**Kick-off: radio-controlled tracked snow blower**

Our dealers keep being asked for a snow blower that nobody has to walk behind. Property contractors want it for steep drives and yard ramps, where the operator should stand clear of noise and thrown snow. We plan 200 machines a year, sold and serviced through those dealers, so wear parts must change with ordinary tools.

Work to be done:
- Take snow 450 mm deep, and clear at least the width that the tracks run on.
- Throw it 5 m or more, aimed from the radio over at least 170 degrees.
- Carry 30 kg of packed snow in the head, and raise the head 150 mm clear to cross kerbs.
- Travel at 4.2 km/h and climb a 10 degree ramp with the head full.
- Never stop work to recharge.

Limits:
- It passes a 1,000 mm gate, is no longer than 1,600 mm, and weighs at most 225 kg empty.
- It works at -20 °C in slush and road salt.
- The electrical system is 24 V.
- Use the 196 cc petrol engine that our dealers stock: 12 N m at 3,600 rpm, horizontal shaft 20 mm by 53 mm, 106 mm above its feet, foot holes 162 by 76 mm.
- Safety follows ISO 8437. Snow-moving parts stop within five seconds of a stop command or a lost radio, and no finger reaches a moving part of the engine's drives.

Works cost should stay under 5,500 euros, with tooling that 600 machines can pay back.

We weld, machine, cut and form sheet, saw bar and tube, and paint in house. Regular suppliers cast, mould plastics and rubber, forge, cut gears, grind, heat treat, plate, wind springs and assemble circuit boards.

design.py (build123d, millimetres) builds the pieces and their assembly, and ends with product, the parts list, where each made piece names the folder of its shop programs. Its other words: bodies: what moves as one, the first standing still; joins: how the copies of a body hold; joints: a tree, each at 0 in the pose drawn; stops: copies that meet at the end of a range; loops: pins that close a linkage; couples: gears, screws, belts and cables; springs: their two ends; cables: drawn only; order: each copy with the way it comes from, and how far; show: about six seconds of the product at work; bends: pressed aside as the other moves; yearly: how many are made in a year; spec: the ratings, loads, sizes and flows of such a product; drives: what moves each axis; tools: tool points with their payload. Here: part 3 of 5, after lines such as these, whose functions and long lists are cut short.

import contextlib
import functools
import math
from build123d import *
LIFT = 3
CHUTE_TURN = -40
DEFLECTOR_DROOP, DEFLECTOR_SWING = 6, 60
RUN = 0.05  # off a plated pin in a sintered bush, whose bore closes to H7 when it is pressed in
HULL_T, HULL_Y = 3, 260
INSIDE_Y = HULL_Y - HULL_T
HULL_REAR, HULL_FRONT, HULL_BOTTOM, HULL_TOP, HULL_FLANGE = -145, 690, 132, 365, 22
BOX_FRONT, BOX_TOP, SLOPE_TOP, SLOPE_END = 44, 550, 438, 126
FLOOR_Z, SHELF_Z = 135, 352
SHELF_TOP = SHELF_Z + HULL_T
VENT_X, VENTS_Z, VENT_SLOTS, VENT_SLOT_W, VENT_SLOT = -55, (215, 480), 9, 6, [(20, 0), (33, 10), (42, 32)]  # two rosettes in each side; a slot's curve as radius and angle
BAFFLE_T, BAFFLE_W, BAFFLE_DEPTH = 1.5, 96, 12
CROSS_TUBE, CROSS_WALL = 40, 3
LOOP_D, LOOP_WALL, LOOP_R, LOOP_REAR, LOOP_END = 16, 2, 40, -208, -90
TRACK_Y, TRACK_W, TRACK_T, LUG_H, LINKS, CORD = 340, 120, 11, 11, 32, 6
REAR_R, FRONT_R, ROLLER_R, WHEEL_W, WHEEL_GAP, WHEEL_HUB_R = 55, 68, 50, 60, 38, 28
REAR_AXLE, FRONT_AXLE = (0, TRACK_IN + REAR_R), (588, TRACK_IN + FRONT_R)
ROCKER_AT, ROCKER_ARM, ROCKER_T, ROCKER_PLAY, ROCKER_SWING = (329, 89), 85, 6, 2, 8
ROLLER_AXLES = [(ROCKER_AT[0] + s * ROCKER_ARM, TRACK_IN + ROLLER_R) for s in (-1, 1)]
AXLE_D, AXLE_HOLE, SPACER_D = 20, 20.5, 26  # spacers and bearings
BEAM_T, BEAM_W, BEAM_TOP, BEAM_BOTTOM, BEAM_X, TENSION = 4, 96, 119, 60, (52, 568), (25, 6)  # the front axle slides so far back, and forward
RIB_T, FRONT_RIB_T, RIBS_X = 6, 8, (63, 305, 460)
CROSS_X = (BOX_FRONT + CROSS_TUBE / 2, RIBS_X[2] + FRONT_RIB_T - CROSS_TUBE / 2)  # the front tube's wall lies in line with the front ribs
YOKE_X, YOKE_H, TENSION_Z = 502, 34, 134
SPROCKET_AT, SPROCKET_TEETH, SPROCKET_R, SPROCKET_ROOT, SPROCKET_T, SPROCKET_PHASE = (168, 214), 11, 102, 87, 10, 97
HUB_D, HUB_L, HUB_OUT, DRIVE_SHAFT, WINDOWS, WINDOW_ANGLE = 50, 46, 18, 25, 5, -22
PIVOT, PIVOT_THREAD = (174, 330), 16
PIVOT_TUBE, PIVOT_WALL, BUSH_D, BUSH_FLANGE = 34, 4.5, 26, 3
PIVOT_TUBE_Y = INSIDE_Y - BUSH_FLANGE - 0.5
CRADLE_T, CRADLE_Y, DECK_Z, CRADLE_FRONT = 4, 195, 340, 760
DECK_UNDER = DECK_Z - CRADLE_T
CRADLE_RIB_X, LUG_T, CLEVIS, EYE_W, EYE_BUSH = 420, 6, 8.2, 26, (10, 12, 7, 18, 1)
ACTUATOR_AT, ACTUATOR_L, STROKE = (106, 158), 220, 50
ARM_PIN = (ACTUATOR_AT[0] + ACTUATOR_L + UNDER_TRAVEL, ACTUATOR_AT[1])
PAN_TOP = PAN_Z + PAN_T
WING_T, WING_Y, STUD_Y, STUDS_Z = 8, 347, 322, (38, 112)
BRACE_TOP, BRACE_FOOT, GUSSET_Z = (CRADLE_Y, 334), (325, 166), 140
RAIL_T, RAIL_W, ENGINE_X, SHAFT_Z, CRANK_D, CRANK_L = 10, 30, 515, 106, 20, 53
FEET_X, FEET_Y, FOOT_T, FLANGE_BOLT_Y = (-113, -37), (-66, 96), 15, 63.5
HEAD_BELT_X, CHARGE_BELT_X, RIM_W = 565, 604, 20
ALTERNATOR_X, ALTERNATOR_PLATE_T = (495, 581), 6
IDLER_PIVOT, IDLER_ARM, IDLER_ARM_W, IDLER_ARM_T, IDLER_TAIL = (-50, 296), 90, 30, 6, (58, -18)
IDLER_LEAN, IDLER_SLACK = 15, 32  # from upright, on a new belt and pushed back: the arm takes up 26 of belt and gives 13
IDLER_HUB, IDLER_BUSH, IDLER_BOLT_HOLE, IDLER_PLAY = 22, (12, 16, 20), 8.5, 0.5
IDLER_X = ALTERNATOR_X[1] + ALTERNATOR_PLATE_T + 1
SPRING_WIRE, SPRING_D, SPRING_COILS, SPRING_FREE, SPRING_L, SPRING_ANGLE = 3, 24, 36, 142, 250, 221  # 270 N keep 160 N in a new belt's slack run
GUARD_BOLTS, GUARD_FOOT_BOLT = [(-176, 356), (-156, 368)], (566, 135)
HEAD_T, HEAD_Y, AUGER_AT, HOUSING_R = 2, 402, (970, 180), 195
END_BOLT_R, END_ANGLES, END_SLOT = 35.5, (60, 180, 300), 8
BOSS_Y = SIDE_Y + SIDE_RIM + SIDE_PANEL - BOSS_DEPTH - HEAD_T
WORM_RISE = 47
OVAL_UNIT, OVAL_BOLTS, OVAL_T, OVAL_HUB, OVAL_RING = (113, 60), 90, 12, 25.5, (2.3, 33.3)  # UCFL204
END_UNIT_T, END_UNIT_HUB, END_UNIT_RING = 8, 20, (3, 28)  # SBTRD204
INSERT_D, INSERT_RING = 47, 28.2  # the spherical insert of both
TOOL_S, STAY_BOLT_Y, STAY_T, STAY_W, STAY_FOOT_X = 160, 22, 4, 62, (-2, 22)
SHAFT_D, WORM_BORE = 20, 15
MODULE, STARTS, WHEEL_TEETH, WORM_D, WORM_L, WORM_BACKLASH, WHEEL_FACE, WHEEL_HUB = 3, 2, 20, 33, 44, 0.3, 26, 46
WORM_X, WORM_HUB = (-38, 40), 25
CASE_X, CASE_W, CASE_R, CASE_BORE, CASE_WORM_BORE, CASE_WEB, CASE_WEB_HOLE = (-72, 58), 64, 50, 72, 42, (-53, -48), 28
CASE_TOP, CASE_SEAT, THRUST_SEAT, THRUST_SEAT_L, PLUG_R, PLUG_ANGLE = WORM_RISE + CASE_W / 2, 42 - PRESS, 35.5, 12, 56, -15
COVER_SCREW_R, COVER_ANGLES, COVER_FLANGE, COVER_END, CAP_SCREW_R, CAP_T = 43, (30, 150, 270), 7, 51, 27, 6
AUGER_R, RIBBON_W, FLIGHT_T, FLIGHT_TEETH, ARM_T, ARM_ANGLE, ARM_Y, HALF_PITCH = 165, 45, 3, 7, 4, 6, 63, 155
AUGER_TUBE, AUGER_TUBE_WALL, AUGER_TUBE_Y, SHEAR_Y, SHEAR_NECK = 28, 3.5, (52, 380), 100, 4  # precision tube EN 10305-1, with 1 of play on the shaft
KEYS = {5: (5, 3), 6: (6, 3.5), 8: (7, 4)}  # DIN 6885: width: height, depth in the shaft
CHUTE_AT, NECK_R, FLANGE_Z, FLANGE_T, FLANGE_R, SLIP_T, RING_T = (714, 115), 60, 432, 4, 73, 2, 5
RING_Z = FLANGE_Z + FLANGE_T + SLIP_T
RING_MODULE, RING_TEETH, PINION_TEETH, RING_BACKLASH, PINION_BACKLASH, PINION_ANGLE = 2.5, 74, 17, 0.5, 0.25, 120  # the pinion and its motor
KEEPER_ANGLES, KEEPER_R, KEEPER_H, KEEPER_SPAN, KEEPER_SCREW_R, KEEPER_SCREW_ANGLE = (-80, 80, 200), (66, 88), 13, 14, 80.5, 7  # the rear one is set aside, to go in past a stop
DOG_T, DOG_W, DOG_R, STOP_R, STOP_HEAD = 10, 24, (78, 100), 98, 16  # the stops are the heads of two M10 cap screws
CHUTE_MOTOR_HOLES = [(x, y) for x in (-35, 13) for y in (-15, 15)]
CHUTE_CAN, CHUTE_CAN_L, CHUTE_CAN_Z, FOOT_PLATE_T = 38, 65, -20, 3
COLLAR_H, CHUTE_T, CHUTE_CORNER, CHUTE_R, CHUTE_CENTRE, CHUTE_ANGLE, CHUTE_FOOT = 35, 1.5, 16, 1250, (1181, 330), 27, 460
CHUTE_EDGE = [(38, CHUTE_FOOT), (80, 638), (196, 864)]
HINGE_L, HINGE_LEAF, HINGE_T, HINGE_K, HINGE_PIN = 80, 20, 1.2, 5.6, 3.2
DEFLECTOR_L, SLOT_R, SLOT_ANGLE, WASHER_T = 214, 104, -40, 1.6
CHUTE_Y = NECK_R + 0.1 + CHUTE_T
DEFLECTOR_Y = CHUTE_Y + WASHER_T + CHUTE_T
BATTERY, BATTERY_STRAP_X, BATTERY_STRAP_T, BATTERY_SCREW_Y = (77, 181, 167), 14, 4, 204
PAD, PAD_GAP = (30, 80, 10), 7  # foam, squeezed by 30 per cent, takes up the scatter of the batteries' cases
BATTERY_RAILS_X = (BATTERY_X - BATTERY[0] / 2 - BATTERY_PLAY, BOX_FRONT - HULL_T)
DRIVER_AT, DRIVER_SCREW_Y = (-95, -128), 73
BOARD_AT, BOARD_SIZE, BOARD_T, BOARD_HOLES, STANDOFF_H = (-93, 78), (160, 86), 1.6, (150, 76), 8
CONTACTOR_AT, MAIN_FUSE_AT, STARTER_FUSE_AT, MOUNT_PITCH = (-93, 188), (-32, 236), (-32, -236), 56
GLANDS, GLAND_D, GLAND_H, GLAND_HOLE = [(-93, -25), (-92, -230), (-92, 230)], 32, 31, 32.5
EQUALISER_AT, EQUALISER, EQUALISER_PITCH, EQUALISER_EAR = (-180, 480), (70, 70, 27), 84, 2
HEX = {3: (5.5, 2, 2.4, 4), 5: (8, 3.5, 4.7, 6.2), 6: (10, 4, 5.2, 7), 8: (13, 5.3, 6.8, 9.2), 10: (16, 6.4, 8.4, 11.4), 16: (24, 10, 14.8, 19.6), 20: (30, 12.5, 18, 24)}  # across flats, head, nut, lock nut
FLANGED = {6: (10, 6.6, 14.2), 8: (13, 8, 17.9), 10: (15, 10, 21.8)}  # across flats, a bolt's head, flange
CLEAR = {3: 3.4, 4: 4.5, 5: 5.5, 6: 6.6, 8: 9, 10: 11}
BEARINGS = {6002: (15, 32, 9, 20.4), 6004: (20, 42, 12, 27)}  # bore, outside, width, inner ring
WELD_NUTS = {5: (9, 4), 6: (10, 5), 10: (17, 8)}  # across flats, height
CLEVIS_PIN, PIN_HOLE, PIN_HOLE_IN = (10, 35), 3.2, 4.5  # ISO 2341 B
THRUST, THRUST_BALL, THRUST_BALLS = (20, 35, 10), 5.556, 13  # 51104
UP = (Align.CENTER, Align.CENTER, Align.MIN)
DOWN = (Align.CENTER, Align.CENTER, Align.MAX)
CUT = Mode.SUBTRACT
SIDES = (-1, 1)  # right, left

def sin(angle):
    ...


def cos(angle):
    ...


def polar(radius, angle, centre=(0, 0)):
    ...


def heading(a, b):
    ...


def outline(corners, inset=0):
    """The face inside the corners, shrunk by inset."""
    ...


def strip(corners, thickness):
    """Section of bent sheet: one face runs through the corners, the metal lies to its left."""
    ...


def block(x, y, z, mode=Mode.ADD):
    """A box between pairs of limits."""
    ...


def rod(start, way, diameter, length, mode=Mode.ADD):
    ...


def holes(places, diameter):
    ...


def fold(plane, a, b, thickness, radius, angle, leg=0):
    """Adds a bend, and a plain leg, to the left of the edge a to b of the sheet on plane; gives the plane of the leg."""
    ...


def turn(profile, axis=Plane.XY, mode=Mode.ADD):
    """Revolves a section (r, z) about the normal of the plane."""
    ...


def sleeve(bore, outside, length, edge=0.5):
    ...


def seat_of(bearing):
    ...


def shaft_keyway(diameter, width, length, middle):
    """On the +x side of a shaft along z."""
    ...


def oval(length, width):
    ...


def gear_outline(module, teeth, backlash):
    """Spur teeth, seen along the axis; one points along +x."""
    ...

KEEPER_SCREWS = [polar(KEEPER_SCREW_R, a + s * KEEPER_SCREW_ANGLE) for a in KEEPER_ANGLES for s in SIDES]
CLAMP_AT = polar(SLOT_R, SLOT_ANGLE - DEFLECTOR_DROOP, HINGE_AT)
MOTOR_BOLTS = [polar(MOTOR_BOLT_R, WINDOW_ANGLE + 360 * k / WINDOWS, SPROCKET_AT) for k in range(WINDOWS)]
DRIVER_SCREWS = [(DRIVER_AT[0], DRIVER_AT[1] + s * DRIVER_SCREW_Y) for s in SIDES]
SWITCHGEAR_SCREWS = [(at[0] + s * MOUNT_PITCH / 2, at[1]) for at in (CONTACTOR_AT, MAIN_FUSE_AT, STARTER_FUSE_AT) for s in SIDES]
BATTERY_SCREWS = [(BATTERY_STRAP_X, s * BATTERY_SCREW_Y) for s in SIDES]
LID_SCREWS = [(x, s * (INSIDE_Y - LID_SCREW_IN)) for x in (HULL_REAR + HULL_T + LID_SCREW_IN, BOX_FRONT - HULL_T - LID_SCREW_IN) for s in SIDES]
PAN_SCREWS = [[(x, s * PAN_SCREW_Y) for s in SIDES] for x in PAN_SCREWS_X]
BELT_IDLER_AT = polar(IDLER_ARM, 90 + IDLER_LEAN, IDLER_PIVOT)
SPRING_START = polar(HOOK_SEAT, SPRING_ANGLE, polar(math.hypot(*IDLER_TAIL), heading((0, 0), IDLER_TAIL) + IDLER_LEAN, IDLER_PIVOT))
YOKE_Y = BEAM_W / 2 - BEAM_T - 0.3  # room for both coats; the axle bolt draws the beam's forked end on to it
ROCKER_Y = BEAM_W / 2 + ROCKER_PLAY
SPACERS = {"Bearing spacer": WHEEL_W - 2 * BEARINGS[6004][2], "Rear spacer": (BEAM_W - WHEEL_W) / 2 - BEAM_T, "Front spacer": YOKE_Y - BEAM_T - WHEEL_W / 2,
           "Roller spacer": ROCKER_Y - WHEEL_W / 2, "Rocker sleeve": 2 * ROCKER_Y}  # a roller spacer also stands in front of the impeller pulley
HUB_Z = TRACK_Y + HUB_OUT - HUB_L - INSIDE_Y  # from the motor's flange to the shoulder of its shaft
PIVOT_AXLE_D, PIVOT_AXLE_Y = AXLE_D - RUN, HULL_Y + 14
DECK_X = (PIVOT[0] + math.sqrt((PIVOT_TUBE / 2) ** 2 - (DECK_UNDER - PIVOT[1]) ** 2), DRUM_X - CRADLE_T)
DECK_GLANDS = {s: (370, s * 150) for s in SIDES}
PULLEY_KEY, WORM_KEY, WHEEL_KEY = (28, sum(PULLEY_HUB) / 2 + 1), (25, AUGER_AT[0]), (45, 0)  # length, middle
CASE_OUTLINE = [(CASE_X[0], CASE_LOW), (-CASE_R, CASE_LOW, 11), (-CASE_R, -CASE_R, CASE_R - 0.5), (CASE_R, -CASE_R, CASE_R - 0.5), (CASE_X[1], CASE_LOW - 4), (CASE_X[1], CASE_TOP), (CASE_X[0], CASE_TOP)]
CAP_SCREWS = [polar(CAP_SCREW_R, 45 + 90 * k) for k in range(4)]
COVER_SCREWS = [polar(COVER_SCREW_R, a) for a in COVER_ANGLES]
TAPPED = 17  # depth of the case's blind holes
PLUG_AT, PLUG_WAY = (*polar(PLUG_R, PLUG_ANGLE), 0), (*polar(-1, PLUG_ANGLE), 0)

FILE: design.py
def make_gear_case():
    """Side view in x and y, with the auger's axis along z. Filled with worm gear oil up to its plug; covers and cap go on with flange sealant. Not split"""
    with BuildPart() as case:
        extrude(outline(CASE_OUTLINE), CASE_W / 2, both=True)
        Cylinder(CASE_BORE / 2, CASE_W, mode=CUT)
        rod((CASE_X[0], WORM_RISE, 0), (1, 0, 0), CASE_SEAT, CASE_WEB[0] - CASE_X[0], CUT)
        rod((CASE_WEB[0], WORM_RISE, 0), (1, 0, 0), CASE_WEB_HOLE, CASE_WEB[1] - CASE_WEB[0], CUT)
        rod((CASE_WEB[1], WORM_RISE, 0), (1, 0, 0), THRUST_SEAT, THRUST_SEAT_L, CUT)  # centres the thrust bearing 51104
        rod((CASE_X[1], WORM_RISE, 0), (-1, 0, 0), CASE_WORM_BORE, CASE_X[1] - CASE_WEB[1] - THRUST_SEAT_L, CUT)
        rod((*polar(PLUG_R + 1, PLUG_ANGLE), 0), PLUG_WAY, 10, CASE_R / 2, CUT)  # M10 x 1
        for s in SIDES:
            for spot in COVER_SCREWS:
                rod((*spot, s * CASE_W / 2), (0, 0, -s), 6, TAPPED, CUT)
            for x in STAY_FOOT_X:
                rod((x, CASE_TOP, s * STAY_BOLT_Y), (0, -1, 0), 6, TAPPED, CUT)
        for u, v in CAP_SCREWS:
            rod((CASE_X[1], WORM_RISE + u, v), (-1, 0, 0), 5, TAPPED - 4, CUT)
    return case.part


COVER_IN = WHEEL_HUB / 2 + 0.25 + BUSH_FLANGE
GEAR_COVER = [(BUSH_D / 2, COVER_IN, 0.5), (18, COVER_IN, 0.5), (18, CASE_W / 2 - 4), (CASE_BORE / 2 - 0.02, CASE_W / 2 - 4, 0.5), (CASE_BORE / 2 - 0.02, CASE_W / 2), (CASE_R, CASE_W / 2), (CASE_R, CASE_W / 2 + COVER_FLANGE, 1),
              (23, CASE_W / 2 + COVER_FLANGE), (23, COVER_END, 1), (17.5, COVER_END, 0.5), (17.5, COVER_END - 7), (BUSH_D / 2, COVER_END - 7)]  # seats for a bush 20 x 26 and a seal 20 x 35 x 7


def make_gear_cover():
    with BuildPart() as cover:
        turn(GEAR_COVER)
        for spot in COVER_SCREWS:
            rod((*spot, 0), (0, 0, 1), CLEAR[6], COVER_END, CUT)
    return cover.part


CAP_SEAT = WORM_X[1] + BEARINGS[6002][2]
GEAR_CAP = [(0, CAP_SEAT + 2), (13, CAP_SEAT + 2), (13, CAP_SEAT), (seat_of(6002), CAP_SEAT), (seat_of(6002), WORM_X[1], 0.5), (CASE_WORM_BORE / 2 - 0.02, WORM_X[1], 0.5), (CASE_WORM_BORE / 2 - 0.02, CASE_X[1]), (CASE_W / 2, CASE_X[1]), (CASE_W / 2, CASE_X[1] + CAP_T, 1), (0, CASE_X[1] + CAP_T)]


def make_gear_cap():
    with BuildPart() as cap:
        turn(GEAR_CAP)
        for spot in CAP_SCREWS:
            rod((*spot, CASE_X[1]), (0, 0, 1), CLEAR[5], CAP_T, CUT)
    return cap.part


AUGER_SHAFT_D, AUGER_END = SHAFT_D - RUN, BOSS_Y - END_UNIT_RING[0]
AUGER_SHAFT = [(0, -AUGER_END), (AUGER_SHAFT_D / 2, -AUGER_END, 1), (AUGER_SHAFT_D / 2, AUGER_END, 1), (0, AUGER_END)]


def make_auger_shaft():
    with BuildPart() as shaft:
        turn(AUGER_SHAFT)
        shaft_keyway(SHAFT_D, 6, *WHEEL_KEY)
        for s in SIDES:
            rod((-SHAFT_D, 0, s * SHEAR_Y), (1, 0, 0), 6.2, 2 * SHAFT_D, CUT)
    return shaft.part


def make_auger_tube():
    with BuildPart() as tube:
        with BuildSketch(Plane.XY.offset(AUGER_TUBE_Y[0])):
            Circle(AUGER_TUBE / 2)
            Circle(AUGER_TUBE / 2 - AUGER_TUBE_WALL, mode=CUT)
        extrude(amount=AUGER_TUBE_Y[1] - AUGER_TUBE_Y[0])
        rod((-AUGER_TUBE, 0, SHEAR_Y), (1, 0, 0), 6.2, 2 * AUGER_TUBE, CUT)
    return tube.part


def make_auger_arm():
    """Its tips fill the gaps between the flights."""
    tip, heel = polar(AUGER_R - 4, ARM_ANGLE), polar(AUGER_R - RIBBON_W - 4, ARM_ANGLE)
    with BuildPart() as arm:
        with BuildSketch():
            half = [(0, -27, 60), (heel[0], -heel[1]), (tip[0], -tip[1]), tip, heel]
            add(outline(half + [(-x, -y, *r) for x, y, *r in half]))
            Circle(AUGER_TUBE / 2 + 0.1, mode=CUT)
        extrude(amount=ARM_T)
    return arm.part


FLIGHT_SPAN = 180 - 2 * ARM_ANGLE
FLIGHT_RISE = FLIGHT_T * math.hypot(1, HALF_PITCH / math.radians(FLIGHT_SPAN) / (AUGER_R - RIBBON_W / 2))  # its thickness along the axis


def helicoid(hand, radii, heights, over=0):
    """A screw surface of the auger's pitch, between two radii and two heights; over runs it on past both ends."""
    lead, start = HALF_PITCH * 360 / FLIGHT_SPAN, ARM_ANGLE - over
    section = Plane.XZ * outline([(radii[0], heights[0]), (radii[1], heights[0]), (radii[1], heights[1]), (radii[0], heights[1])])
    ribbon = Solid.sweep(section, Edge.make_helix(lead, lead * (FLIGHT_SPAN + 2 * over) / 360, AUGER_R, lefthand=hand < 0), is_frenet=True)
    return ribbon.rotate(Axis.Z, hand * start).translate((0, 0, -lead * over / 360))


def flight(hand):
    """Half a turn of ribbon, with teeth that break the crust."""
    step = FLIGHT_SPAN / FLIGHT_TEETH
    with BuildPart() as ribbon:
        add(helicoid(hand, (AUGER_R - RIBBON_W, AUGER_R), (-FLIGHT_RISE / 2, FLIGHT_RISE / 2)))
        for k in range(FLIGHT_TEETH):
            face = (ARM_ANGLE + step * (k + 0.8)) * hand
            extrude(Plane.XY.offset(-10) * outline([polar(AUGER_R + 2, face), (*polar(AUGER_R - 13, face), 3), polar(AUGER_R + 2, face - hand * step * 0.62)]), HALF_PITCH + 20, mode=CUT)
    return ribbon.part


def make_right_flight():
    return flight(-1)


def make_left_flight():
    return flight(1)


# ======== chute: its axis is z, it throws along +x, and heights are those of the cradle
def make_slip_ring():
    with BuildPart() as ring:
        with BuildSketch():
            Circle(FLANGE_R)
            Circle(NECK_R - HEAD_T, mode=CUT)
        extrude(amount=SLIP_T)
    return ring.part


def make_chute_ring():
    """Of wear plate, against a hardened pinion: at the rated torque, with shocks, the flanks carry 560 MPa."""
    with BuildPart() as ring:
        with BuildSketch():
            add(gear_outline(RING_MODULE, RING_TEETH, RING_BACKLASH))
            Circle(NECK_R - HEAD_T, mode=CUT)
            holes(KEEPER_SCREWS, CLEAR[5])
        extrude(amount=RING_T)
    return ring.part


def make_trip_dog():
    """Welded under the ring, outside the working teeth. It covers its sensor for the last 7 degrees, and then meets its stop"""
    with BuildPart() as dog:
        with BuildSketch():
            with Locations((sum(DOG_R) / 2, 0)):
                RectangleRounded(DOG_R[1] - DOG_R[0], DOG_W, 3)
        extrude(amount=DOG_T)
    return dog.part


def make_chute_collar():
    with BuildPart() as collar:
        with BuildSketch():
            Circle(NECK_R)
            Circle(NECK_R - HEAD_T, mode=CUT)
        extrude(amount=COLLAR_H)
    return collar.part


def make_chute_foot():
    """Welded round the collar; the whole foot of the trough is welded on it, and it closes the corners between the two."""
    rear, half = NECK_R + 7, CHUTE_Y + 3
    with BuildPart() as foot:
        with BuildSketch():
            add(outline([(-rear, -half, CHUTE_CORNER + 5), (rear, -half, 38), (rear, half, 38), (-rear, half, CHUTE_CORNER + 5)]))
            Circle(NECK_R + 0.1, mode=CUT)
        extrude(amount=FOOT_PLATE_T)
    return foot.part


def chute_form(grow, span, depth=260):
    """The trough's inside, grown by so much, as a solid between two angles of its curve."""
    back, half = CHUTE_R + grow, CHUTE_Y - CHUTE_T + grow
    centre = Vector(CHUTE_CENTRE[0], 0, CHUTE_CENTRE[1])
    radial = Plane(origin=centre, x_dir=(-cos(span[0]), 0, sin(span[0])), z_dir=(-sin(span[0]), 0, -cos(span[0])))
    section = outline([(back - depth, -half), (back, -half, CHUTE_CORNER + grow), (back, half, CHUTE_CORNER + grow), (back - depth, half)])
    return Solid.revolve(radial * section, span[1] - span[0], Axis(centre, (0, 1, 0)))


def chute_side_view():
    top = polar(CHUTE_R + CHUTE_T, 180 - CHUTE_ANGLE + 0.2, CHUTE_CENTRE)
    brim = [polar(-20, -CHUTE_ANGLE, top), polar(20, -CHUTE_ANGLE, top)]
    with BuildSketch() as view:
        with BuildLine():
            ThreePointArc(*CHUTE_EDGE)
            Polyline(CHUTE_EDGE[-1], brim[1], brim[0], (-150, brim[0][1]), (-150, CHUTE_FOOT), CHUTE_EDGE[0])
        make_face()
    return view.face()

def make_chute():
    with BuildPart() as chute:
        add(chute_form(CHUTE_T, (2, 32), 250))
        add(chute_form(0, (1, 33)), mode=CUT)
        extrude(Plane.XZ * chute_side_view(), 2 * CHUTE_Y, both=True, mode=Mode.INTERSECT)
        x, z = CLAMP_AT
        block((x - 4.2, x + 4.2), (-100, 100), (z - 4.2, z + 4.2), CUT)  # for the necks of two carriage bolts
    return chute.part


def make_deflector():
    """Origin on the hinge pin."""
    roof, flat = Plane.XY.offset(-HINGE_K / 2 - CHUTE_T), DEFLECTOR_Y - CHUTE_T - 4
    bend = -HINGE_K / 2 - CHUTE_T - 4
    with BuildSketch() as cheek:
        add(outline([(4, bend), (4, bend - 4), (-40, -112, 8), (42, -132, 140), (152, -86, 170), (DEFLECTOR_L, bend - 14, 6), (DEFLECTOR_L, bend)]))
        SlotArc(Edge.make_three_point_arc(*[polar(SLOT_R, SLOT_ANGLE - a) for a in (0.2, DEFLECTOR_SWING / 2, DEFLECTOR_SWING - 0.2)]), CLEAR[8], mode=CUT)
    with BuildPart() as deflector:
        block((4, DEFLECTOR_L), (-flat, flat), (roof.origin.Z, roof.origin.Z + CHUTE_T))
        fold(roof, (4, flat), (DEFLECTOR_L, flat), CHUTE_T, 4, -90)
        fold(roof, (DEFLECTOR_L, -flat), (4, -flat), CHUTE_T, 4, -90)
        for y in (DEFLECTOR_Y - CHUTE_T, -DEFLECTOR_Y):
            extrude(Plane.XZ.offset(y) * cheek.sketch, CHUTE_T)
    return deflector.part


def hinge_leaf(way):
    """way is -1 for the leaf with the pin and 1 for the other; the pin lies along y."""
    with BuildPart() as leaf:
        block((0, way * HINGE_LEAF), (-HINGE_L / 2, HINGE_L / 2), (-HINGE_K / 2, HINGE_T - HINGE_K / 2))
        rod((0, -HINGE_L / 2, 0), (0, 1, 0), HINGE_K, HINGE_L)
        for k in range(way < 0, 5, 2):
            y = HINGE_L * (k / 5 - 0.5)
            block((-3.3, 3.3), (y - 0.1, y + HINGE_L / 5 + 0.1), (-3, 3), CUT)
        rod((0, -HINGE_L / 2, 0), (0, 1, 0), HINGE_PIN + 0.06 * (way > 0), HINGE_L, CUT if way > 0 else Mode.ADD)
    return leaf.part


def make_clamp_knob():
    with BuildPart() as knob:
        turn([(0, 0), (10, 0), (10, 8), (12, 12), (12, 24, 3), (0, 24)])
        with BuildSketch(Plane.XY.offset(10)):
            Ellipse(26, 9)
        extrude(amount=16)
        rod((0, 0, 0), (0, 0, 1), 8, 20, CUT)
    return knob.part


KEEPER_LEDGE = (FLANGE_R + 0.4, SLIP_T + FLANGE_T + 0.6)


def keeper_outline(inner):
    with BuildSketch() as sector:
        Circle(KEEPER_R[1])
        Circle(inner, mode=CUT)
        add(outline([(0, 0), polar(2 * KEEPER_R[1], -KEEPER_SPAN), polar(2 * KEEPER_R[1], KEEPER_SPAN)]), mode=Mode.INTERSECT)
    return sector.face()


def make_keeper():
    """Hangs under the ring, and hooks under the outlet's flange."""
    with BuildPart() as keeper:
        extrude(keeper_outline(KEEPER_R[0]), -KEEPER_H)
        Cylinder(*KEEPER_LEDGE, align=DOWN, mode=CUT)
        for s in SIDES:
            rod((*polar(KEEPER_SCREW_R, s * KEEPER_SCREW_ANGLE), 0), (0, 0, -1), 5, KEEPER_H, CUT)  # M5
    return keeper.part


PINION_HUB, PINION_L, PINION_FILLET, PINION_Z = 10, 19, 1.2, RING_Z - 12
PINION_TIP = RING_MODULE * (PINION_TEETH + 2) / 2
PINION_BLANK = [(4, 0, 0.3), (10, 0, 0.5), (10, PINION_HUB, 1), (PINION_TIP, PINION_HUB), (PINION_TIP, PINION_L), (4, PINION_L, 0.3)]


def make_pinion():
    with BuildSketch() as teeth:
        add(gear_outline(RING_MODULE, PINION_TEETH, PINION_BACKLASH))
        fillet(teeth.vertices().group_by(SortBy.DISTANCE)[0], PINION_FILLET)
    with BuildPart() as pinion:
        turn(PINION_BLANK)
        extrude(Plane.XY.offset(PINION_HUB) * (Face(Wire.make_circle(PINION_TIP + 1)) - teeth.face()), PINION_L, mode=CUT)
        rod((0, 0, PINION_HUB / 2), (1, 0, 0), 4, 11, CUT)  # M4
    return pinion.part


def make_chute_motor():
    """The gearbox's face lies on z = 0, and the motor at -x."""
    with BuildPart() as motor:
        block((-40, 18), (-20, 20), (2 * CHUTE_CAN_Z + 1, 0))
        fillet(motor.edges().filter_by(Axis.Z), 3)
        turn([(0, 0), (CHUTE_CAN / 2, 0), (CHUTE_CAN / 2, CHUTE_CAN_L - 2, 1.5), (6, CHUTE_CAN_L - 2), (6, CHUTE_CAN_L), (0, CHUTE_CAN_L)], Plane(origin=(-40, 0, CHUTE_CAN_Z), z_dir=(-1, 0, 0)))
        rod((0, 0, 0), (0, 0, 1), 13, 1)
        rod((0, 0, -30), (0, 0, 1), 8.1, 32, CUT)
        for spot in CHUTE_MOTOR_HOLES:
            rod((*spot, 0), (0, 0, -1), 4, 7, CUT)
    return motor.part


def make_chute_motor_shaft():
    with BuildPart() as shaft:
        turn([(0, -29.5), (4, -29.5), (4, 27, 0.4), (0, 27)])
        block((3, 5), (-4, 4), (6, 28), CUT)
    return shaft.part


def make_sensor():
    with BuildPart() as sensor:
        turn([(0, -34), (3, -34), (3, -30), (4, -30), (4, 0, 0.3), (0, 0)])
    return sensor.part


# ======== electrics
def make_battery():
    depth, length, height = BATTERY
    with BuildPart() as battery:
        Box(depth, length, height, align=UP)
        fillet(battery.edges().filter_by(Axis.Z), 3)
        for s in SIDES:
            block((-depth / 2, 24 - depth / 2), (s * (length / 2 - 26), s * length / 2), (height - 10, height), CUT)
            rod((12 - depth / 2, s * (length / 2 - 13), height - 10), (0, 0, 1), 12, 8)  # terminal
        extrude(Plane.YZ.offset(8 - depth / 2) * strip([(-54, height), (-50, height + 17, 6), (50, height + 17, 6), (54, height)], 2), 18, dir=(1, 0, 0))  # lifting strap
    return battery.part


def make_battery_strap():
    wall, top, t = BATTERY[1] + PAD_GAP, BATTERY[2] + PAD_GAP, BATTERY_STRAP_T
    with BuildPart() as strap:
        extrude(strip([(-BATTERY_SCREW_Y - 9, 0), (-wall, 0, 2 * t), (-wall, top, t), (wall, top, t), (wall, 0, 2 * t), (BATTERY_SCREW_Y + 9, 0)], t), 15, both=True)
        for s in SIDES:
            rod((s * BATTERY_SCREW_Y, 0, 0), (0, 1, 0), CLEAR[5], t, CUT)
    return strap.part


def make_battery_pad():
    with BuildPart() as pad:
        Box(*PAD, align=DOWN)
    return pad.part


def make_driver():
    with BuildPart() as driver:
        block((-41, 41), (-80, 80), (0, 3))
        block((-41, 41), (-64, 64), (3, 34))
        with Locations(*[(-6, 10 * k, 39) for k in range(-6, 7)]):
            Box(66, 2.5, 10)  # fins
        block((29, 41), (-56, 56), (34, 46))  # terminals
        for s in SIDES:
            rod((0, s * DRIVER_SCREW_Y, 0), (0, 0, 1), CLEAR[5], 3, CUT)
    return driver.part


def switchgear(width, height):
    """Contactor or fuse holder: a body with two studs, on a foot with two holes."""
    with BuildPart() as unit:
        block((-MOUNT_PITCH / 2 - 7, MOUNT_PITCH / 2 + 7), (-11, 11), (0, 3))
        block((-21, 21), (-width / 2, width / 2), (0, height))
        for s in SIDES:
            rod((s * 12, 0, height), (0, 0, 1), 6, 10)
            rod((s * MOUNT_PITCH / 2, 0, 0), (0, 0, 1), CLEAR[5], 3, CUT)
    return unit.part


BRANCHES, BRANCH_Y, BRANCH_Z = (-13, 0, 13), -13, 34


def make_fuse_block():
    """A strip fuse between two studs, and three branches from the fused stud, each with a blade fuse and a tab."""
    with BuildPart() as unit:
        add(switchgear(36, 26))
        for x in BRANCHES:
            block((x - 3.15, x + 3.15), (BRANCH_Y - 0.4, BRANCH_Y + 0.4), (26, BRANCH_Z))
            block((x - 5.5, x + 5.5), (-BRANCH_Y - 2, -BRANCH_Y + 2), (26, BRANCH_Z))
    return unit.part


def make_equaliser():
    with BuildPart() as unit:
        Box(*EQUALISER, align=UP)
        fillet(unit.edges().filter_by(Axis.Z), 3)
        with BuildSketch():
            SlotCenterToCenter(EQUALISER_PITCH, 14)
            holes([(s * EQUALISER_PITCH / 2, 0) for s in SIDES], CLEAR[5])
        extrude(amount=EQUALISER_EAR)
    return unit.part


def make_control_board():
    with BuildPart() as board:
        with BuildSketch():
            RectangleRounded(*BOARD_SIZE, 3)
            with GridLocations(*BOARD_HOLES, 2, 2):
                Circle(1.6, mode=CUT)
        extrude(amount=BOARD_T)
    return board.part


def panel_body(thread, bezel, height, depth):
    """A fitting in a round hole: the panel's face is z = 0, and its body lies behind it."""
    with BuildPart() as body:
        turn([(0, -depth), (thread / 2 - 1.5, -depth), (thread / 2 - 1.5, -14), (thread / 2, -14), (thread / 2, 0), (bezel / 2, 0), (bezel / 2, height, 1.2), (0, height)])
    return body.part


def panel_nut(thread):
    with BuildPart() as nut:
        turn(sleeve(thread, thread + 8, 6, 0.4))
        with PolarLocations(thread / 2 + 4.3, 12):
            Cylinder(1.4, 12, mode=CUT)
    return nut.part


def make_stop_button():
    with BuildPart() as button:
        add(panel_body(22, 29.5, 11, 47))
        revolve(Plane.XZ * outline([(0, 11), (9, 11), (9, 20), (20, 20, 1.5), (20, 39, 9), (0, 39)]))
    return button.part


def make_key_switch():
    with BuildPart() as switch:
        add(panel_body(22, 30, 9, 45))
        extrude(Plane.YZ * outline([(-4, 9), (4, 9), (4, 22), (12, 22, 6), (12, 42, 7), (-12, 42, 7), (-12, 22, 6), (-4, 22)]), 1, both=True)
    return switch.part


def make_receiver():
    """Its aerial's threaded foot holds it in the wall."""
    with BuildPart() as receiver:
        add(panel_body(16, 22, 5, 44))
        turn([(0, 5), (5, 5), (4, 42, 1.5), (0, 42)])
    return receiver.part


def make_gland():
    """Its hexagon seats on z = 0."""
    with BuildPart() as gland:
        add(hexagon(36, 7.4))
        turn([(0, -8), (GLAND_D / 2, -8, 0.5), (GLAND_D / 2, 0), (15.6, 0), (15.6, 22), (17, 22), (17, GLAND_H, 3), (0, GLAND_H)])
        with Locations((0, 0, 12)):
            add(hexagon(36, 12))
        Cylinder(10.5, 2 * GLAND_H, mode=CUT)
    return gland.part


# ======== standard parts
def hexagon(flats, height):
    with BuildPart() as head:
        with BuildSketch():
            RegularPolygon(flats / 2, 6, major_radius=False)
        extrude(amount=height)
        turn([(0, 0), (0.5 * flats, 0), (0.58 * flats, 0.06 * flats), (0.58 * flats, height - 0.06 * flats), (0.48 * flats, height), (0, height)], mode=Mode.INTERSECT)
    return head.part


def shank(d, length):
    turn([(0, -length), (d / 2, -length, min(0.6, 0.12 * d)), (d / 2, 0), (0, 0)])


def hex_bolt(d, length):
    with BuildPart() as bolt:
        add(hexagon(*HEX[d][:2]))
        shank(d, length)
    return bolt.part


def flange_head(d, height):
    flats, _, flange = FLANGED[d]
    add(hexagon(flats, height))
    turn([(0, 0), (flange / 2, 0), (flange / 2, 1.2), (flats / 2, 2.3), (0, 2.3)])


def flange_bolt(d, length):
    with BuildPart() as bolt:
        flange_head(d, FLANGED[d][1])
        shank(d, length)
    return bolt.part


def flange_nut(d):
    with BuildPart() as nut:
        flange_head(d, d)
        Cylinder(d / 2, 3 * d, mode=CUT)
    return nut.part


def hex_nut(d, height, collar=0):
    with BuildPart() as nut:
        add(hexagon(HEX[d][0], height))
        if collar:
            turn([(0, height), (0.47 * HEX[d][0], height), (0.4 * HEX[d][0], collar), (0, collar)])
        Cylinder(d / 2, 4 * d, mode=CUT)
    return nut.part


def plain_nut(d, flats, height):
    with BuildPart() as nut:
        with BuildSketch():
            RegularPolygon(flats / 2, 6, major_radius=False)
            Circle(d / 2, mode=CUT)
        extrude(amount=height)
    return nut.part


def lock_nut(d):
    return hex_nut(d, *HEX[d][2:])


def round_screw(d, length, head, height, socket, domed=False):
    with BuildPart() as screw:
        turn([(0, 0), (head / 2, 0), *([(head / 2, 0.3 * height), (0.42 * head, 0.7 * height), (0.28 * head, height)] if domed else [(head / 2, height, 0.1 * d)]), (0, height)])
        shank(d, length)
        with BuildSketch(Plane.XY.offset(height)):
            RegularPolygon(socket / 2, 6, major_radius=False)
        extrude(amount=-height / 2, mode=CUT)
    return screw.part


def cap_screw(d, length):
    return round_screw(d, length, {3: 5.5, 5: 8.5, 6: 10, 10: 16}[d], d, {3: 2.5, 5: 4, 6: 5, 10: 8}[d])


def button_screw(d, length):
    return round_screw(d, length, {4: 7.6, 5: 9.5, 8: 14}[d], 0.55 * d, {4: 2.5, 5: 3, 8: 5}[d], True)


def carriage_bolt():
    with BuildPart() as bolt:
        turn([(0, 0), (10, 0), (10, 0.8), (7, 3.2), (3, 4.3), (0, 4.3)])
        Box(8, 8, CHUTE_T, align=DOWN)
        shank(8, 20)
    return bolt.part


def set_screw(d, length):
    with BuildPart() as pin:
        shank(d, length)
    return pin.part


def weld_stud(d, length):
    """Its head is projection welded behind the plate."""
    with BuildPart() as bolt:
        Cylinder(1.1 * d, 0.4 * d, align=UP)
        shank(d, length)
    return bolt.part


def shear_bolt():
    """Necked where the auger's tube meets the shaft."""
    with BuildPart() as bolt:
        add(hex_bolt(6, 40))
        for z in (-(AUGER_TUBE + s * (SHAFT_D + 0.5)) / 2 for s in SIDES):
            turn([(SHEAR_NECK / 2, z - 0.5), (4, z - 1.5), (4, z + 1.5), (SHEAR_NECK / 2, z + 0.5)], mode=CUT)
    return bolt.part


def oil_plug():
    with BuildPart() as plug:
        turn([(0, -8), (5, -8, 0.6), (5, 0, 0.6), (0, 0)])
        with BuildSketch():
            RegularPolygon(2.5, 6, major_radius=False)
        extrude(amount=-4, mode=CUT)
    return plug.part


def clevis_pin():
    d, length = CLEVIS_PIN
    with BuildPart() as pin:
        turn([(0, -length), (d / 2, -length, 1), (d / 2, 0), (9, 0), (9, 4, 1), (0, 4)])
        rod((-d, 0, PIN_HOLE_IN - length), (1, 0, 0), PIN_HOLE, 2 * d, CUT)
    return pin.part


def split_pin():
    """Its eye seats on z = 0, and its legs are spread behind the clevis pin."""
    knee = CLEVIS_PIN[0] + 0.9
    with BuildPart() as pin:
        Cylinder(1.4, knee + 0.5, align=DOWN)
        rod((0, 0, 0), (0, 0, 1), 2.8, 1.5)
        with Locations(Plane.XZ * Pos(0, 3.6)):
            Torus(2.1, 0.7)
        for s in SIDES:
            rod((0, 0, -knee), (s * sin(70), 0, -cos(70)), 1.6, 20 - knee)
    return pin.part


def standoff(d, length):
    with BuildPart() as post:
        add(hexagon(HEX[d][0], length))
        shank(d, 5)
        rod((0, 0, length), (0, 0, -1), d, 6, CUT)
    return post.part


def ring(bore, outside, width):
    with BuildPart() as washer:
        Cylinder(outside / 2, width, align=UP)
        Cylinder(bore / 2, width, align=UP, mode=CUT)
    return washer.part


def inner_ring(number):
    bore, _, width, shoulder = BEARINGS[number]
    return ring(bore, shoulder, width)


def outer_ring(number):
    _, outside, width, shoulder = BEARINGS[number]
    with BuildPart() as race:
        turn([(shoulder / 2 + 0.1, 0), (outside / 2, 0, 0.3), (outside / 2, width, 0.3), (shoulder / 2 + 0.1, width)])
    return race.part


THRUST_R = (THRUST[0] + THRUST[1]) / 4


def thrust_washer(bore, outside):
    with BuildPart() as washer:
        add(ring(bore, outside, (THRUST[2] - 0.55 * THRUST_BALL) / 2))
        fillet(washer.edges().filter_by(GeomType.CIRCLE).group_by(Axis.Z)[0], 0.3)
        with Locations((0, 0, THRUST[2] / 2 + 0.02 * THRUST_BALL - 0.02)):
            Torus(THRUST_R, 0.52 * THRUST_BALL, mode=CUT)
    return washer.part


def thrust_balls():
    with BuildPart() as cage:
        Cylinder(THRUST_R + 0.58 * THRUST_BALL, 0.35 * THRUST_BALL)
        Cylinder(THRUST_R - 0.58 * THRUST_BALL, THRUST[2], mode=CUT)
        with PolarLocations(THRUST_R, THRUST_BALLS):
            Sphere(THRUST_BALL / 2)
    return cage.part


def clinch_nut():
    with BuildPart() as nut:
        turn([(3, -0.9), (4.35, -0.9), (4.35, 0), (5.5, 0), (5.5, 4), (3, 4)])
    return nut.part


def flanged_bush():
    with BuildPart() as bush:
        bore, outside = SHAFT_D / 2 + 0.025, BUSH_D / 2 + 0.02  # E7 and r7
        turn([(bore, BUSH_FLANGE - 20, 0.6), (outside, BUSH_FLANGE - 20, 0.6), (outside, 0), (16, 0), (16, BUSH_FLANGE, 0.6), (bore, BUSH_FLANGE, 0.6)])
    return bush.part


def thin_bush(bore, outside, length, flange, rim):
    """A flanged bush of plastic or lined strip, as pressed in; the flange seats on z = 0."""
    inner, outer = bore / 2 + 0.03, outside / 2 + 0.02
    with BuildPart() as bush:
        turn([(inner, rim - length), (outer, rim - length, 0.3), (outer, 0), (flange / 2, 0), (flange / 2, rim), (inner, rim, 0.3)])
    return bush.part


def idler_bush():
    bore, outside, length = IDLER_BUSH
    with BuildPart() as bush:
        turn(sleeve(bore + 0.05, outside + 0.04, length, 0.4))
    return bush.part


def bearing_housing(flange, thickness, hub, bolts, hole, ring):
    """The cast housing of a flanged unit, with its insert's outer ring; that swivels 2 degrees in its seat"""
    middle = ring[0] + 0.4 * (ring[1] - ring[0])
    with BuildPart() as housing:
        with BuildSketch():
            Circle(flange[0] / 2)
            with Locations(*bolts):
                Circle(flange[1] / 2)
            make_hull()
            holes(bolts, hole)
        extrude(amount=thickness)
        Cylinder(INSERT_D / 2 + 3, hub, align=UP)
        turn([(0, 0), (INSERT_D / 2 - 2, 0), (INSERT_D / 2 - 2, middle - 7), (INSERT_RING / 2 + 0.05, middle - 7), (INSERT_RING / 2 + 0.05, middle + 6), (INSERT_D / 2 - 2, middle + 6), (INSERT_D / 2 - 2, hub), (0, hub)], mode=CUT)
    return housing.part


def insert_ring(ends):
    """The inner ring of a flanged unit; two grub screws lock it on the shaft."""
    with BuildPart() as inner:
        turn(sleeve(SHAFT_D, INSERT_RING, ends[1] - ends[0], 0.6), Plane.XY.offset(ends[0]))
        for angle in (-60, 60):
            rod((*polar(INSERT_RING / 2, angle), ends[1] - 4.8), (*polar(-1, angle), 0), 3.4, 2.5, CUT)
    return inner.part


def oval_housing():
    return bearing_housing((OVAL_UNIT[1], OVAL_UNIT[0] - OVAL_BOLTS), OVAL_T, OVAL_HUB, [(s * OVAL_BOLTS / 2, 0) for s in SIDES], 12, OVAL_RING)


def end_housing():
    return bearing_housing((56, 21), END_UNIT_T, END_UNIT_HUB, [polar(END_BOLT_R, a) for a in END_ANGLES], 10, END_UNIT_RING)


def lip_seal(outside, shaft):
    """20 mm bore, 7 wide, with its lip stretched on the shaft; the air side lies on z = 0."""
    r = outside / 2
    with BuildPart() as seal:
        turn([(11.5, 0), (r, 0, 0.5), (r, 7, 0.5), (r - 2, 7), (r - 2, 2), (12.2, 2), (12.2, 6.5), (11.5, 6.5), (shaft / 2, 5), (11.4, 2)])
    return seal.part


def key(width, length):
    with BuildPart() as bar:
        extrude(oval(length, width), KEYS[width][0])
        chamfer(bar.edges().group_by(Axis.Z)[0] + bar.edges().group_by(Axis.Z)[-1], 0.3)
    return bar.part


def spring_pin():
    with BuildPart() as pin:
        turn([(1.8, -36), (3, -36, 0.6), (3, 0, 0.6), (1.8, 0)])
        block((-0.35, 0.35), (-4, 0), (-36, 0), CUT)
    return pin.part


# ======== the build: every copy with its place, its body, its joins and the way it comes in
X, Y, Z = Vector(1, 0, 0), Vector(0, 1, 0), Vector(0, 0, 1)
CRADLE = Pos(PIVOT[0], 0, PIVOT[1]) * Rot(0, -LIFT, 0) * Pos(-PIVOT[0], 0, -PIVOT[1])
CHUTE = CRADLE * Pos(*CHUTE_AT) * Rot(0, 0, CHUTE_TURN)
CARRIERS = dict.fromkeys(["cradle", "crank", "alternator", "idler arm", "belt idler", "impeller", "thrust cage", "auger", "pinion"], CRADLE) | dict.fromkeys(["chute", "deflector"], CHUTE)
HAND = {-1: "right", 1: "left"}
PLACES, BODIES, JOINS, STEPS, JOINTS = {}, {"frame": []}, [], [[]], []


def spot(body, point):
    """A point of the body, as the machine stands."""
    return [round(c, 3) for c in (CARRIERS.get(body, Pos()) * Pos(*point)).position]


def bearing_of(body, way):
    """A direction of the body, as the machine stands."""
    return [round(a - b, 6) for a, b in zip(*[(CARRIERS.get(body, Pos()) * Pos(*p)).position for p in (way, (0, 0, 0))])]


def at(point, way=Z, x=None):
    return Plane(origin=tuple(point), x_dir=x, z_dir=way)


def side(y, point=(0, 0), way=-1, angle=0):
    """A plane of the side view, through a point (x, z); its normal points to the right, or to the left."""
    return at((point[0], y, point[1]), Y * way, (cos(angle), 0, sin(angle)))


def cross(x, point=(0, 0), way=1):
    """A plane of the front view, through a point (y, z)."""
    return at((x, *point), X * way, Y * way)


def level(z, point=(0, 0), angle=0):
    return at((*point, z), Z, (cos(angle), sin(angle), 0))


def handed(s, plane, thickness):
    """The place of a flat plate on either side, from its place on the left."""
    flip = lambda v: Vector(v.X, -v.Y, v.Z)
    return plane if s > 0 else at(flip(plane.offset(thickness).origin), -flip(plane.z_dir), flip(plane.x_dir))


def copy_of(name, plane, body, **joins):
    PLACES.setdefault(name, []).append(CARRIERS.get(body, Pos()) * plane.location)
    copy = f"{name}-{len(PLACES[name])}"
    BODIES.setdefault(body, []).append(copy)
    JOINS.extend([copy, other, kind] for kind, others in joins.items() for other in ([others] if isinstance(others, str) else others))
    return copy


def put(copies, body, way, travel):
    """One step; way is a direction, a list of moves from the place outward, or None for a band that is laid on."""
    how = {"in_place": "wound"} if way is None else {"path": [bearing_of(body, move) for move in way]} if isinstance(way, list) else {"from": bearing_of(body, Vector(way).normalized()), "travel": travel}
    STEPS[-1].append({"put": copies, **how} if STEPS[-1] else {"put": copies})


def fit(name, plane, body="frame", way=Ellipsis, travel=60, **joins):
    """Puts one copy in, along its own axis unless a way is given."""
    copy = copy_of(name, plane, body, **joins)
    put([copy], body, plane.z_dir if way is Ellipsis else way, travel)
    return copy


def fit_unit(parts, way, travel):
    """The parts (name, plane, body) of a bought unit go in together."""
    copies = [copy_of(*part) for part in parts]
    put(copies, parts[0][2], way, travel)
    return copies


@contextlib.contextmanager
def aside(name, body, way, travel=60, **how):
    """What is built within goes in as one."""
    STEPS.append([])
    yield
    steps = STEPS.pop()
    first = not STEPS[-1]
    STEPS[-1].append({"group": name, "steps": steps})
    put(["@" + name], body, way, travel)
    STEPS[-1][-1] = {"put": ["@" + name]} if first else STEPS[-1][-1] | how


def screw(kind, d, length, plane, body="frame"):
    return fit(f"{kind} M{d}x{length}", plane, body, travel=length + 2)


def nut(kind, d, plane, body="frame", travel=16):
    return fit(f"{kind} M{d}", plane, body, travel=travel)


def turned_over(plane, depth):
    """The face that lies so far under the plane, and looks the other way."""
    return at(plane.offset(-depth).origin, -plane.z_dir, plane.x_dir)


def bolted(d, length, plane, grip, body="cradle", kind="Flange bolt", under="Flange nut", then=()):
    """A bolt and its nut; then is the rest of the nut's way, where it has to be reached in."""
    screw(kind, d, length, plane, body)
    fit(f"{under} M{d}", turned_over(plane, grip), body, [plane.z_dir * (grip - length - 1), *then] if then else Ellipsis, length - grip + 2)


def weld_nut(d, plane, thickness, sheet, body="frame"):
    """Under a hole in the sheet whose upper face is the plane."""
    fit(f"Weld nut M{d}", turned_over(plane, thickness), body, travel=8, weld=sheet)


def gland(plane, thickness, body="frame", way=Ellipsis, nut_way=Ellipsis):
    fit("Cable gland", plane, body, way, 12)
    fit("Gland nut", turned_over(plane, thickness), body, nut_way, 8)


def ball_bearing(number, plane, inner, outer, way, travel=20):
    return fit_unit([(f"Bearing {number} outer ring", plane, outer), (f"Bearing {number} inner ring", plane, inner)], way, travel)


def keyed(width, length, axis, diameter, middle, body):
    return fit(f"Key {width}x{length}", at(axis.from_local_coords((diameter / 2 - KEYS[width][1], 0, middle)), axis.x_dir, axis.z_dir), body, travel=12)


def hinge(name, on, point, axis, moves=None, **more):
    JOINTS.append({"name": name, "type": "hinge", "on": on, "moves": moves or name, "at": spot(on, point), "axis": bearing_of(on, axis), **more})


def build_hull():
    right = fit("Right side", side(-INSIDE_Y))
    floor = fit("Floor", level(FLOOR_Z), way=Y, weld=right)
    shelf = fit("Shelf", level(SHELF_Z), way=Y, weld=right)
    for point in DRIVER_SCREWS + SWITCHGEAR_SCREWS + BATTERY_SCREWS:
        weld_nut(5, level(SHELF_TOP, point), HULL_T, shelf)
    tubes = [fit("Cross tube", side(0, (x, FLOOR_Z + CROSS_TUBE / 2)), way=Y, weld=to) for x, to in zip(CROSS_X, ([right, floor], right))]
    front = fit("Front wall", cross(BOX_FRONT, way=-1), way=Y, weld=[right, shelf])
    sides = {-1: right, 1: fit("Left side", side(INSIDE_Y), way=Y, weld=[floor, shelf, front, *tubes])}
    rear = fit("Rear wall", cross(HULL_REAR), way=-X, weld=[floor, shelf, *sides.values()])
    for s in SIDES:
        fit("Vent baffle", side(s * (INSIDE_Y - BAFFLE_DEPTH), (VENT_X, VENTS_Z[1]), s, 90 + 90 * s), way=Z, travel=130, weld=sides[s])
    for x in BATTERY_RAILS_X:
        fit("Battery rail", cross(x, (0, SHELF_TOP), -1), way=Z, travel=200, weld=shelf)
    for point, (i, j) in zip(LID_SCREWS, [(i, j) for i in SIDES for j in SIDES]):
        top = level(BOX_TOP - WELD_NUTS[6][1], point, heading((0, 0), (i, j)) + 135)
        tab = fit("Lid tab", top.offset(-HULL_T), travel=20, weld=[front if i > 0 else rear, sides[j]])
        fit("Weld nut M6", top, travel=8, weld=tab)
    lug = fit("Actuator lug", side(LUG_T / 2), way=X, weld=tubes[0])
    fit("Rear loop", level(FLOOR_Z - LOOP_D / 2), way=-Z, weld=floor)
    for s in SIDES:
        ribs = [fit(name, handed(s, cross(x), t), way=Y * s, weld=sides[s]) for name, x, t in zip(("Rear rib", "Middle rib", "Front rib"), RIBS_X, (RIB_T, RIB_T, FRONT_RIB_T))]
        with aside(f"{HAND[s]} beam", "frame", -Z):
            beam = fit("Beam", level(0, (0, s * TRACK_Y)), weld=ribs)
            tube = fit("Rocker tube", side(s * (TRACK_Y - BEAM_W / 2), ROCKER_AT, s), travel=BEAM_W + 4, weld=beam)
        for k in SIDES:
            fit("Rocker bush", side(s * TRACK_Y + k * BEAM_W / 2, ROCKER_AT, k), travel=20, press=tube)
    fit("Eye bush", side(LUG_T / 2, ACTUATOR_AT, 1), travel=10, press=lug)
    for point in GLANDS:
        gland(level(SHELF_TOP, point), HULL_T, way=[Z * 12, Y * -math.copysign(40, point[1]), Z * 260], nut_way=[Z * -20, X * 380])


def build_wheel(kind, name, axle, s, carrier, way):
    """A wheel on its two bearings, and the spacers that hold it in the middle of the beam."""
    middle = side(s * TRACK_Y, axle, s)
    faces = [side(s * TRACK_Y + k * WHEEL_W / 2, axle, k) for k in SIDES]
    with aside(name, "frame", way, 160):
        wheel = fit(kind, middle, name)
        for face in faces:
            outer, _ = ball_bearing(6004, face.offset(-BEARINGS[6004][2]), carrier, name, face.z_dir)
            JOINS.append([outer, wheel, "press"])
            if face is faces[0]:
                fit("Bearing spacer", at(middle.origin - Y * (SPACERS["Bearing spacer"] / 2), Y), carrier)
    for face in faces:
        fit(kind.split()[0] + " spacer", face, carrier, way, 160)
    hinge(name, carrier, middle.origin, Y)
    return wheel


def build_running_gear(s):
    hand, y = HAND[s], s * TRACK_Y
    rocker = f"{hand} rocker"
    axle_bolt = lambda axle, half, length, body: bolted(AXLE_D, length, side(y + s * half, axle, s), 2 * half, body, "Hex bolt", "Lock nut")
    wheels = {f"{hand} rear idler": build_wheel("Rear idler", f"{hand} rear idler", REAR_AXLE, s, "frame", -X)}
    axle_bolt(REAR_AXLE, BEAM_W / 2, 140, "frame")
    with aside(f"{hand} tension screw", "frame", -X, 62):
        fit("Hex bolt M10x60", cross(YOKE_X - 60, (y, TENSION_Z), -1))
        fit("Hex nut M10", cross(RIBS_X[2], (y, TENSION_Z), -1), way=X, travel=50)
    fit("Hex nut M10", cross(RIBS_X[2] + FRONT_RIB_T, (y, TENSION_Z)), travel=40)
    with aside(f"{hand} yoke", "frame", X, 130):
        bridge = fit("Yoke bridge", cross(YOKE_X, (y, FRONT_AXLE[1])))
        for k in SIDES:
            fit("Yoke arm", side(y + k * YOKE_Y + BEAM_T * (k < 0), FRONT_AXLE), way=Y * k, weld=bridge)
    wheels[f"{hand} front idler"] = build_wheel("Front idler", f"{hand} front idler", FRONT_AXLE, s, "frame", X)
    axle_bolt(FRONT_AXLE, BEAM_W / 2, 140, "frame")
    fit("Rocker sleeve", side(y - s * ROCKER_Y, ROCKER_AT, s), rocker, travel=110)
    for k in SIDES:
        fit("Rocker", side(y + k * ROCKER_Y + ROCKER_T * (k > 0), ROCKER_AT), rocker, Y * k, 20)
    axle_bolt(ROCKER_AT, ROCKER_Y + ROCKER_T, 150, rocker)
    hinge(rocker, "frame", (ROCKER_AT[0], y, ROCKER_AT[1]), Y, range=[-ROCKER_SWING, ROCKER_SWING], holds_by="load")
    for end, axle in zip(("rear", "front"), ROLLER_AXLES):
        wheels[f"{hand} {end} roller"] = build_wheel("Roller", f"{hand} {end} roller", axle, s, rocker, -Z)
        axle_bolt(axle, ROCKER_Y + ROCKER_T, 150, rocker)
    return wheels


def build_track_drive(s):
    body = f"{HAND[s]} sprocket"
    flange = side(s * INSIDE_Y, SPROCKET_AT, s, SPROCKET_PHASE)
    with aside(body, "frame", Z, 120):
        hub = fit("Sprocket hub", flange.offset(HUB_Z), body)
        sprocket = fit("Sprocket", side(s * TRACK_Y + SPROCKET_T / 2, SPROCKET_AT, -1, SPROCKET_PHASE), body, Y * -s, weld=hub)
    with aside(f"{HAND[s]} motor", "frame", [Y * -s * 135, X * 110, Z * 300]):
        name = HAND[s].capitalize()
        fit_unit([(f"{name} drive motor", side(s * INSIDE_Y, SPROCKET_AT, s), "frame"), (f"{name} drive shaft", flange, body)], Z, 0)
        keyed(8, 32, flange, DRIVE_SHAFT, HUB_Z + HUB_L / 2, body)
    for point in MOTOR_BOLTS:
        fit("Flange bolt M8x16", side(s * HULL_Y, point, s), travel=45)
    fit("Large washer M16", flange.offset(HUB_Z + HUB_L), body, travel=30)
    nut("Lock nut", 16, flange.offset(HUB_Z + HUB_L + 3), body, 30)
    hinge(body, "frame", flange.origin, Y)
    return sprocket


def build_cradle():
    weld = lambda name, plane, way, to: fit(name, plane, "cradle", way, 100, weld=to)
    tube = fit("Pivot tube", side(0, PIVOT), "cradle")
    sides = {s: weld("Cradle side", handed(s, side(CRADLE_Y), CRADLE_T), Y * s, tube) for s in SIDES}
    deck = weld("Deck", level(DECK_UNDER), Z, [tube, *sides.values()])
    weld_nut(6, level(DECK_Z, GUARD_FOOT_BOLT), CRADLE_T, deck, "cradle")
    arm = weld("Lift arm", side(LUG_T / 2), X - Z, [tube, deck])
    weld("Cradle rib", cross(CRADLE_RIB_X), -Z, [deck, arm, *sides.values()])
    bulkhead = weld("Bulkhead", cross(DECK_X[1]), X, [deck, *sides.values()])
    for sheet, z, screws in zip((deck, bulkhead), (DECK_Z, PAN_TOP + CRADLE_T), PAN_SCREWS):
        for point in screws:
            fit("Weld nut M6", level(z, point), "cradle", travel=8, weld=sheet)
    weld("Spring lug", cross(IDLER_X), Y, sides[-1])
    weld("Guard sill", level(DECK_UNDER), -Y, sides[-1])
    for y in FEET_Y:
        weld("Engine rail", level(DECK_Z, (ENGINE_X, y)), Z, deck)
    weld("Alternator plate", cross(ALTERNATOR_X[1]), Z, deck)
    weld("Alternator foot", cross(ALTERNATOR_X[0] - ALTERNATOR_PLATE_T), Z, deck)
    rear, fall = CRADLE_FRONT - WING_T, heading(BRACE_TOP, BRACE_FOOT)
    for s in SIDES:
        wing = weld("Wing", handed(s, cross(rear), WING_T), Y * s, sides[s])
        weld("Wing brace", handed(s, at((rear, *BRACE_TOP), (0, -sin(fall), cos(fall)), (0, cos(fall), sin(fall))), CRADLE_T), Y * s, [wing, sides[s]])
        weld("Wing gusset", handed(s, at((rear, CRADLE_Y, GUSSET_Z), Z, Y), CRADLE_T), -Z, [wing, sides[s]])
        fit("Flanged bush", side(s * PIVOT_TUBE_Y, PIVOT, s), "cradle", travel=25, press=tube)
        gland(turned_over(level(DECK_Z, DECK_GLANDS[s]), CRADLE_T), CRADLE_T, "cradle")
    fit("Eye bush", side(LUG_T / 2, ARM_PIN, 1), "cradle", travel=10, press=arm)

IDLER_RANGE = [-IDLER_LEAN, IDLER_SLACK - IDLER_LEAN]
SPRING_ENDS = [(IDLER_X + IDLER_ARM_T / 2, *polar(k * SPRING_L, SPRING_ANGLE, SPRING_START)) for k in (0, 1)]


def build_tensioner():
    seat, idler = cross(ALTERNATOR_X[1] + ALTERNATOR_PLATE_T, IDLER_PIVOT), cross(HEAD_BELT_X, BELT_IDLER_AT)
    with aside("idler arm", "cradle", -Z, 340):
        hub = fit("Idler hub", seat.offset(IDLER_PLAY / 2), "idler arm")
        arm = fit("Idler arm", at((IDLER_X, *IDLER_PIVOT), X, (0, *polar(1, IDLER_LEAN))), "idler arm", -X, 10, weld=hub)
        fit("Idler bush", seat.offset(IDLER_PLAY / 2), "idler arm", travel=24, press=hub)
        fit("Idler sleeve", seat, "cradle", travel=24)
    screw("Flange bolt", 8, 30, seat.offset(IDLER_BUSH[2] + IDLER_PLAY), "cradle")
    fit_unit([("Belt idler stub", idler, "idler arm"), ("Belt idler", idler, "belt idler")], [Y * 70, Z * 120], 0)
    screw("Flange bolt", 10, 25, cross(IDLER_X + IDLER_ARM_T, BELT_IDLER_AT), "idler arm")
    fit("Idler spring", at(SPRING_ENDS[0], (0, *polar(1, SPRING_ANGLE)), X), "cradle", -Z, 200)  # before the head, whose shaft passes under it
    hinge("idler arm", "cradle", seat.origin, X, range=IDLER_RANGE)
    hinge("belt idler", "idler arm", idler.origin, X)


ARM_SPOT = Vector(spot("cradle", (ARM_PIN[0], 0, ARM_PIN[1])))
RAM_START = Vector(ACTUATOR_AT[0], 0, ACTUATOR_AT[1])
RAM_WAY, RAM_OUT = (ARM_SPOT - RAM_START).normalized(), (ARM_SPOT - RAM_START).length - ACTUATOR_L
LEVERS = math.dist(PIVOT, ACTUATOR_AT), math.dist(PIVOT, ARM_PIN)
LIFT_RANGE = [math.degrees(math.acos((LEVERS[0] ** 2 + LEVERS[1] ** 2 - (ACTUATOR_L + out) ** 2) / 2 / LEVERS[0] / LEVERS[1])) + heading(PIVOT, ACTUATOR_AT) - heading(PIVOT, ARM_PIN) for out in (0, STROKE)]


def build_lift():
    with aside("cradle", "frame", X, 640, turn={"at": [PIVOT[0], 0, PIVOT[1]], "axis": [0, -1, 0], "angle": LIFT_RANGE[1] - LIFT}):
        build_cradle()
        build_tensioner()
    fit("Pivot axle", side(0, PIVOT), travel=2 * PIVOT_AXLE_Y + 10)
    for s in SIDES:
        fit("Washer M16", side(s * HULL_Y, PIVOT, s), travel=16)
        nut("Thin nut", PIVOT_THREAD, side(s * HULL_Y, PIVOT, s).offset(3))
    case = at(RAM_START, RAM_WAY, Y.cross(RAM_WAY))
    fit_unit([("Actuator", case, "actuator"), ("Actuator rod", case.offset(RAM_OUT), "ram")], -Z, 120)
    for body, point in (("actuator", RAM_START), ("ram", ARM_SPOT)):
        head = at(point - Y * (EYE_W / 2), -Y, -Z)
        fit("Clevis pin", head, body, travel=40)
        fit("Washer M10", turned_over(head, EYE_W), body, travel=12)
        fit("Split pin", at(head.from_local_coords((CLEVIS_PIN[0] / 2, 0, PIN_HOLE_IN - CLEVIS_PIN[1])), -Z, X), body, travel=120)
    hinge("lift", "frame", (PIVOT[0], 0, PIVOT[1]), -Y, "cradle", range=[math.ceil(10 * (LIFT_RANGE[0] - LIFT)) / 10, math.floor(10 * (LIFT_RANGE[1] - LIFT)) / 10])
    hinge("actuator", "frame", RAM_START, -Y, range=[-5, 12])
    JOINTS.append({"name": "ram", "type": "slide", "on": "actuator", "moves": "ram", "at": list(RAM_START), "axis": list(RAM_WAY), "range": [-RAM_OUT, STROKE - RAM_OUT]})
